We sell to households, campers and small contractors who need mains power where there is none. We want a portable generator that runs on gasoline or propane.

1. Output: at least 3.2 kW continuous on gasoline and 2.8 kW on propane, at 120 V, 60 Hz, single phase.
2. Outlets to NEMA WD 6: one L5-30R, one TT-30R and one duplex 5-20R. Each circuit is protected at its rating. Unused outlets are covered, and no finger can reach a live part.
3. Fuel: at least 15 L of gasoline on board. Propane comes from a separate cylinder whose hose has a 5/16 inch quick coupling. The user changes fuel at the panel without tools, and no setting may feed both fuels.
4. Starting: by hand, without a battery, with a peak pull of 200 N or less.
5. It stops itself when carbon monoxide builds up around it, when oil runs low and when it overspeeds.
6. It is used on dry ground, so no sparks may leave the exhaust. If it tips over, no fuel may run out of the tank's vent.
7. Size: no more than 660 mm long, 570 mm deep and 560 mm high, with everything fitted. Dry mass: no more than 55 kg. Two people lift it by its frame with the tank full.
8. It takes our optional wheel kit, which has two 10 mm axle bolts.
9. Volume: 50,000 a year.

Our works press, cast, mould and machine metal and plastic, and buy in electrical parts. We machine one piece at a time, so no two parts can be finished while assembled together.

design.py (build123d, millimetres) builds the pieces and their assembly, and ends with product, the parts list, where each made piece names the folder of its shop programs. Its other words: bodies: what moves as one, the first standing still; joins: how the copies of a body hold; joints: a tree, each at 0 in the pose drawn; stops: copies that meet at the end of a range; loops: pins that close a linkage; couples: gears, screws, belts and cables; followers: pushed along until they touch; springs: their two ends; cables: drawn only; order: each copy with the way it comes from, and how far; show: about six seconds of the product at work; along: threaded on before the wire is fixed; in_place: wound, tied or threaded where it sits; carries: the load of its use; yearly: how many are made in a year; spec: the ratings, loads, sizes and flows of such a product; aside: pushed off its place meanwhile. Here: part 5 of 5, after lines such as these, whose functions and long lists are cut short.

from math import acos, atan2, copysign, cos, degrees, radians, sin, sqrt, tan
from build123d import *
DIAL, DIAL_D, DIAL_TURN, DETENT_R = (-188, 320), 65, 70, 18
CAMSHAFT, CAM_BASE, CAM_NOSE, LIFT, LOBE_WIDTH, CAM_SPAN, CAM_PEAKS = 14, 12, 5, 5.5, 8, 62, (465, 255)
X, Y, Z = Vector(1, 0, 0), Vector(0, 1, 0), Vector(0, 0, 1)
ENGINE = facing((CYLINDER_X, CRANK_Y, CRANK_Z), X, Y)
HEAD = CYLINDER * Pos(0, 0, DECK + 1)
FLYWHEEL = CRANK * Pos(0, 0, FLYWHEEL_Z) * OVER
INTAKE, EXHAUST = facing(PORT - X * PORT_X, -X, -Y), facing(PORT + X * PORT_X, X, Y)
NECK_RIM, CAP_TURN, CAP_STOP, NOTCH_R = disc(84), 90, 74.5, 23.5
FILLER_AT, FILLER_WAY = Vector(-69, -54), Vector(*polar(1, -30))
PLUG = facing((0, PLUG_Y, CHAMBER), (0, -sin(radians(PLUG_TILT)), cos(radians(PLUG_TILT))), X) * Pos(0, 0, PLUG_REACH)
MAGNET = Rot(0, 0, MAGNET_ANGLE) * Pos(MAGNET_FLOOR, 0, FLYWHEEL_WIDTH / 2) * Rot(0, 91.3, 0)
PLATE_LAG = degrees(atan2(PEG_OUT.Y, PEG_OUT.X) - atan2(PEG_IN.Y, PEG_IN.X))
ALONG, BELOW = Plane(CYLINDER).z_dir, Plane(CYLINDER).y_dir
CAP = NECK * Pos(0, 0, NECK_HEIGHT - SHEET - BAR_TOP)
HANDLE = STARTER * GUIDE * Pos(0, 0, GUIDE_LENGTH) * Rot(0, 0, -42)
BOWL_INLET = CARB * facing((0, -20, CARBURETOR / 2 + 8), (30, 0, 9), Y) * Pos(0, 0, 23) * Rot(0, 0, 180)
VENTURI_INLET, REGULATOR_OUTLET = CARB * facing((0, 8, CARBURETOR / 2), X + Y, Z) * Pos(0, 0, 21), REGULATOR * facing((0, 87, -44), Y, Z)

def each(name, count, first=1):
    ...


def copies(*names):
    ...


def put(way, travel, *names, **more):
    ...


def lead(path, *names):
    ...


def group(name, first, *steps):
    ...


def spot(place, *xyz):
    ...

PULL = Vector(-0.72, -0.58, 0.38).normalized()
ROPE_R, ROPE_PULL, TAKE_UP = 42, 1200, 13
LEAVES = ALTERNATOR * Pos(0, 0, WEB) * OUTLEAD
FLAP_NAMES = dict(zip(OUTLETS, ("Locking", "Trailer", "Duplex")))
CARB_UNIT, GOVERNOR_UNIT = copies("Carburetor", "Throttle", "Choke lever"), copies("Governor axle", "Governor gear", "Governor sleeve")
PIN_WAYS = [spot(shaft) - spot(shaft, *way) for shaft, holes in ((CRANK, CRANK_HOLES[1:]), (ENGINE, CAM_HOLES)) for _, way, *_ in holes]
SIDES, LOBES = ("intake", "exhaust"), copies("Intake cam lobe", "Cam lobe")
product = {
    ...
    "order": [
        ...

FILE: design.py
        group("camshaft", "Camshaft", *[step for k, (way, piece) in enumerate(zip((-X, X, X), [*LOBES, "Cam gear"]), 1)
                                        for step in (put(PIN_WAYS[k], 15, f"Index pin-{k + 1}"), put(way, 50, piece))]),
        group("governor shaft", "Governor shaft", put(Y, 15, "Stop pin"), put(Z, 40, "Governor washer")),
        group("governor arm", "Governor arm", put(-Y, 20, "Pinch bolt"), put(Y, 10, "Pinch nut")),
        group("cover", "Case cover", put(-X, 20, "Main bearing outer-2", "Main bearing inner-2"), put(X, 100, "Oil seal-2")),
        group("head", "Head", put(ALONG, 60, each("Valve guide", 2)), put(-ALONG, 20, each("Valve seat", 2)), put(-ALONG, 80, each("Valve", 2)),
              put(ALONG, 45, "Stem seal"), put(ALONG, 50, each("Valve spring", 2)), put(ALONG, 25, each("Retainer", 2)),
              *[{**lead([BELOW * side, ALONG * 25], each("Collet", 2, first)), "aside": {copy: ALONG * -5 for copy in each("Retainer", 2)}} for side, first in ((1, 1), (-1, 3))]),

        group("muffler", "Baffle", put(-X, 20, "Muffler shell-1"), put(X, 20, "Muffler shell-2"), put(-X, 30, "Exhaust pipe"), put(-X, 10, "Exhaust flange"),
              put(X, 20, "Tail pipe", "Strap nut", each("Guard nut", 4, 5)), put(-X, 10, each("Guard nut", 4)), put(X, 20, "Spark arrester"), put(Y, 15, "Arrester screw"),
              put(Y, 60, "Muffler guard"), put(Z, 60, "Heat shield"), put(-X, 15, each("Guard bolt", 4)), put(X, 15, each("Guard bolt", 4, 5))),
        group("back plate", "Back plate", put(X, 10, each("Back plate nut", 5)), put(-X, 10, each("Back plate nut", 2, 6))),
        group("rocker cover", "Rocker cover", put(ALONG, 10, "Breather")),
        group("carburetor", CARB_UNIT, put(Plane(BOWL_INLET).z_dir, 12, "Hose clamp-5"), put(Plane(VENTURI_INLET).z_dir, 12, "Gas hose clamp-4")),
        group("end housing", "End housing", put(Plane(LEAVES).z_dir, 15, "Harness grommet")),
        group("fan cover", "Fan cover", put(X, 90, each("Clinch nut", 3)), put(Y, 15, "Lead grommet")),
        group("flywheel", "Flywheel", put(Plane(FLYWHEEL * MAGNET).z_dir, 15, "Magnet"), put(Plane(FLYWHEEL * MAGNET).z_dir, 20, "Magnet screw"), put(-X, 20, "Drive pin")),
        group("engine", "Liner", put(-ALONG, 95, "Crankcase"), put(X, 110, "Main bearing outer-1", "Main bearing inner-1"), put(X, 15, each("Dowel", 2)), put(ALONG, 15, each("Dowel", 2, 3)),
              put(X, 110, GOVERNOR_UNIT), lead([-Z * 38, X * 60], "@governor shaft"), put(Z, 15, "Governor seal"), put(Z, 15, "@governor arm"),
              put(X, 175, "@crankshaft"), put(-X, 70, "Oil seal-1"), put(ALONG, 10, "Flywheel key"), put(ALONG, 130, "@piston"), lead([-ALONG * 16, BELOW * 64, ALONG * 18, X * 70], "Rod cap"),
              lead([-ALONG * 41, BELOW * 45, X * 70], "Rod bolt-1"), lead([-ALONG * 41, BELOW * 80, X * 70], "Rod bolt-2"),
              lead([-ALONG * 23, X * 80], each("Lifter", 2)), put(X, 100, "@camshaft"), put(X, 70, "Case gasket"), put(X, 80, "@cover"), put(X, 110, each("Case bolt", 6)),
              put(Plane(ENGINE).from_local_coords(-FILLER_WAY) - spot(ENGINE), 65, "Dipstick"), put(-Y, 10, "Sealing washer-1"), put(-Y, 25, "Drain bolt"), put(Y, 55, "Oil sensor"),
              put(ALONG, 10, "Head gasket"), put(ALONG, 20, "@head"), put(ALONG, 100, each("Head bolt", 4)), put(ALONG, 150, each("Pushrod", 2)), put(ALONG, 25, each("Rocker", 2)),
              put(X, 70, "Rocker shaft"), put(ALONG, 15, each("Shaft clip", 2)), put(ALONG, 20, each("Adjuster", 2)), put(ALONG, 15, each("Adjuster nut", 2)), put(ALONG, 15, "Rocker cover gasket"), put(ALONG, 25, "@rocker cover"),
              put(ALONG, 35, each("Rocker cover bolt", 4)), put(ALONG, 130, "Air guide"), put(-BELOW, 15, "Air guide bolt"), put(Plane(HEAD * PLUG).z_dir, 70, "Spark plug"),
              lead([-Y * 5, Z * 20], "Speed nut-1"), put(-Y, 35, "Speed screw"), put(Y, 15, "Speed nut-2"),
              put(-X, 80, "@back plate"), put(-X, 20, each("Back plate bolt", 3)), put(-X, 60, "@flywheel"), put(-X, 30, "Flywheel washer"), put(-X, 30, "Fan"), put(-X, 40, "Starter cup"), put(-X, 70, "Flywheel nut"),
              lead([Y * 12, -X * 10], "Ignition coil"), put(-X, 50, each("Coil bolt", 2)), put(-X, 20, each("Intake stud", 2)), put(-X, 145, "Intake gasket-1"), put(-X, 145, "Insulator"),
              put(-X, 145, "@fan cover"), put(-X, 100, each("Fan cover bolt", 5)), put(-X, 100, "Intake gasket-2"), put(-X, 100, "@carburetor"), put(-X, 45, "Intake gasket-3"),
              {"put": ["Throttle link-1"], "in_place": "threaded"}, put(Z, 15, "Governor spring"),
              put(X, 110, "Rotor"), put(X, 265, "Rotor bolt"), put(X, 240, "Stator"), put(X, 210, "Stator sleeve"), put(X, 90, "@end housing"), put(X, 55, "Rotor bearing outer", "Rotor bearing inner"),
              put(X, 180, each("Stator bolt", 4)), put(X, 50, "Voltage regulator", "Terminal block", each("Ring terminal", 2)), lead([Z * 3, X * 50], "Brush holder"), put(X, 45, each("Block bolt", 6), each("Earthing screw", 2)),
              put(X, 5, "Exhaust gasket"), lead([X * 3, Y * 160], "@muffler"), put(X, 20, each("Exhaust bolt", 2)), put(X, 20, "Muffler strap"), put(X, 25, each("Strap bolt", 2), "Muffler bolt"),
              put(-Z, 10, each("Base strap", 2)), put(-Z, 35, each("Base bolt", 2)), lead([Z * 13, -Y * 30], "Base nut-1"), lead([Z * 13, Y * 30], "Base nut-2")),
        lead([Z * 42, -X * 16, Y * 480], "@engine"),
        lead([Z * 14, -Y * 15, X * 4, -Y * 25], "Mount nut-5"), lead([Z * 14, Y * 30], "Mount nut-6"), put(Z, 18, "Mount nut-7"), lead([Z * 16, Y * 40], "Mount nut-8"),
        put(X, 40, "End cover"), put(X, 20, each("End cover bolt", 2)),
        group("starter", "Starter housing", put(X, 50, "Post plate"), put(X, 50, "Starter post"), put(Plane(HANDLE).z_dir, 10, "Rope guide"),
              lead([Plane(HANDLE).z_dir * -6, X * 45], "Guide clip"), {"put": ["Rewind spring-1"], "in_place": "wound"}, put(X, 50, "Reel"),
              put(X, 30, each("Pawl", 2)), put(X, 20, "Friction plate"), put(X, 15, "Drag spring"), put(X, 20, "Reel bolt"), put(Plane(HANDLE).z_dir, 10, "Starter handle")),
        put(-X, 60, "@starter"), put(-X, 15, each("Starter bolt", 3)),
        group("filter", "Filter base", put(-X, 15, "Filter insert"), put(-X, 45, each("Filter collar", 2))), put(-X, 50, "@filter"), put(-X, 30, each("Filter nut", 2)), put(-X, 20, "Filter element"),
        lead([Z * 2.6, -X * 20], "Filter cover"), put(-X, 35, "Thumb screw"),
        group("tank", "Tank top", put(Z, 20, "Filler neck"), put(-Z, 70, "Tank bottom"), put(-Z, 15, "Outlet nut"), put(-Z, 10, "Sealing washer-2"), put(-Z, 20, "Outlet nipple"),
              put(Z, 130, "Fuel gauge", "Rollover valve", "Strainer"), put(Y, 20, "Hose clamp-1"), put(-Z, 20, "Hose clamp-2"), put(Z, 20, each("Tank cushion", 4)), put(-Z, 20, each("Tank cushion", 4, 5)), put(Z, 20, each("Tank spacer", 4))),
        put(Z, 180, "@tank"), put(Z, 15, each("Tank washer", 4)), put(Z, 35, each("Tank bolt", 4)),
        group("cap", "Fuel cap", put(-Z, 20, "Cap gasket"), put(-Z, 15, "Cap bar"), put(-Z, 20, "Cap screw")),
        put(Z, 30, "@cap", turn={"at": spot(CAP), "axis": Z, "angle": CAP_TURN}),
        group("plate", "Panel plate", put(Y, 15, "Earth stud"), put(Y, 15, "Earth lock nut"),
              put(-Y, 30, "Meter"), put(Y, 20, "Breaker 30 A", "Breaker 20 A"), put(-Y, 20, each("Breaker nut", 2)), put(-Y, 20, each("Breaker boot", 2)),
              put(Y, 15, *[f"{name} receptacle" for name in FLAP_NAMES.values()]),
              put(-Y, 15, *[f"{name} flap base" for name in FLAP_NAMES.values()]), put(-Y, 15, each("Receptacle screw", 6)),
              put(-Y, 15, *[f"{name} flap" for name in FLAP_NAMES.values()]), lead([-X * 26, -Y * 20], each("Hinge pin", 2)), put(X, 60, "Hinge pin-3")),
        group("rear cover", "Rear cover", put(-Y, 55, "Overspeed module", "Solenoid controller", "CO module"), put(Y, 15, each("Module screw", 3), each("Cover grommet", 2))),
        group("valve", "Dial seat", put(Y, 25, "Fuel valve", "Valve spindle"), put(-Y, 25, each("Fuel valve screw", 2)),
              put(X, 12, "Hose clamp-3", "Gas hose clamp-1"), put(-X, 12, "Hose clamp-4", "Gas hose clamp-2")),
        group("regulator", "Gas regulator", put(Z, 12, "Gas hose clamp-3")),
        group("panel", "Panel housing", put(Y, 100, "@plate"), put(Y, 100, "@rear cover"), put(Y, 100, each("Plate screw", 6)), put(Y, 100, "@valve"), put(Y, 80, each("Seat screw", 4)),
              put(-Y, 25, "Detent spring"), put(-Y, 15, "Detent ball"), put(-Y, 30, "Dial"), put(-Y, 40, "Dial screw"), put(-Y, 20, "Dial cover"),
              put(Y, 80, "@regulator"), put(-Y, 45, each("Regulator screw", 3)), put(-Y, 35, "Gas cap")),
        put(-Y, 120, "@panel"), put(-Y, 35, each("Panel bolt", 4)),
    ],
    "show": [
        {"move": {"dial": DIAL_TURN, "choke": 75}, "seconds": 0.8},
        {"move": {"pull": TAKE_UP, "ratchet": PLATE_LAG}, "seconds": 0.2},
        {"move": {"pull": TAKE_UP + radians(720) * ROPE_R, "crank": 720}, "seconds": 1, "steady": True},
        {"move": {"ratchet": 0, "crank": 750}, "seconds": 0.1, "steady": True},
        {"move": {"pull": 0, "choke": 0, "crank": 2160, "governor": 6}, "seconds": 1.5, "steady": True},
        {"move": {"crank": 5040, "trailer flap": 90, "duplex flap": 90, "governor": 3}, "seconds": 2.5, "steady": True},
    ],
    "carries": [{"on": copies("Left hoop", "Right hoop"), "newtons": 620}],  # its weight with fuel and oil, by which it is lifted
    "spec": {"size": [595, 511, 501], "grams": 50000, "volts": 120, "watts": 3650,
             "loads": [{"on": "Starter handle-1", "newtons": 200, "way": PULL}, {"joint": "dial", "newton_metres": 2.5}, {"joint": "cap", "newton_metres": 2.5}],
             # Only the cylinder's breathing; fuel and propane run through hoses and bought units
             "flows": [{"of": "air", "bar": 1, "in": spot(port, 0, 0, -3), "out": spot(HEAD, 0, -8, 3), "open": {"crank": peak}, "shut": {"crank": 0}, "bore": 3}
                       for port, peak in zip((INTAKE, EXHAUST), CAM_PEAKS)]},
}
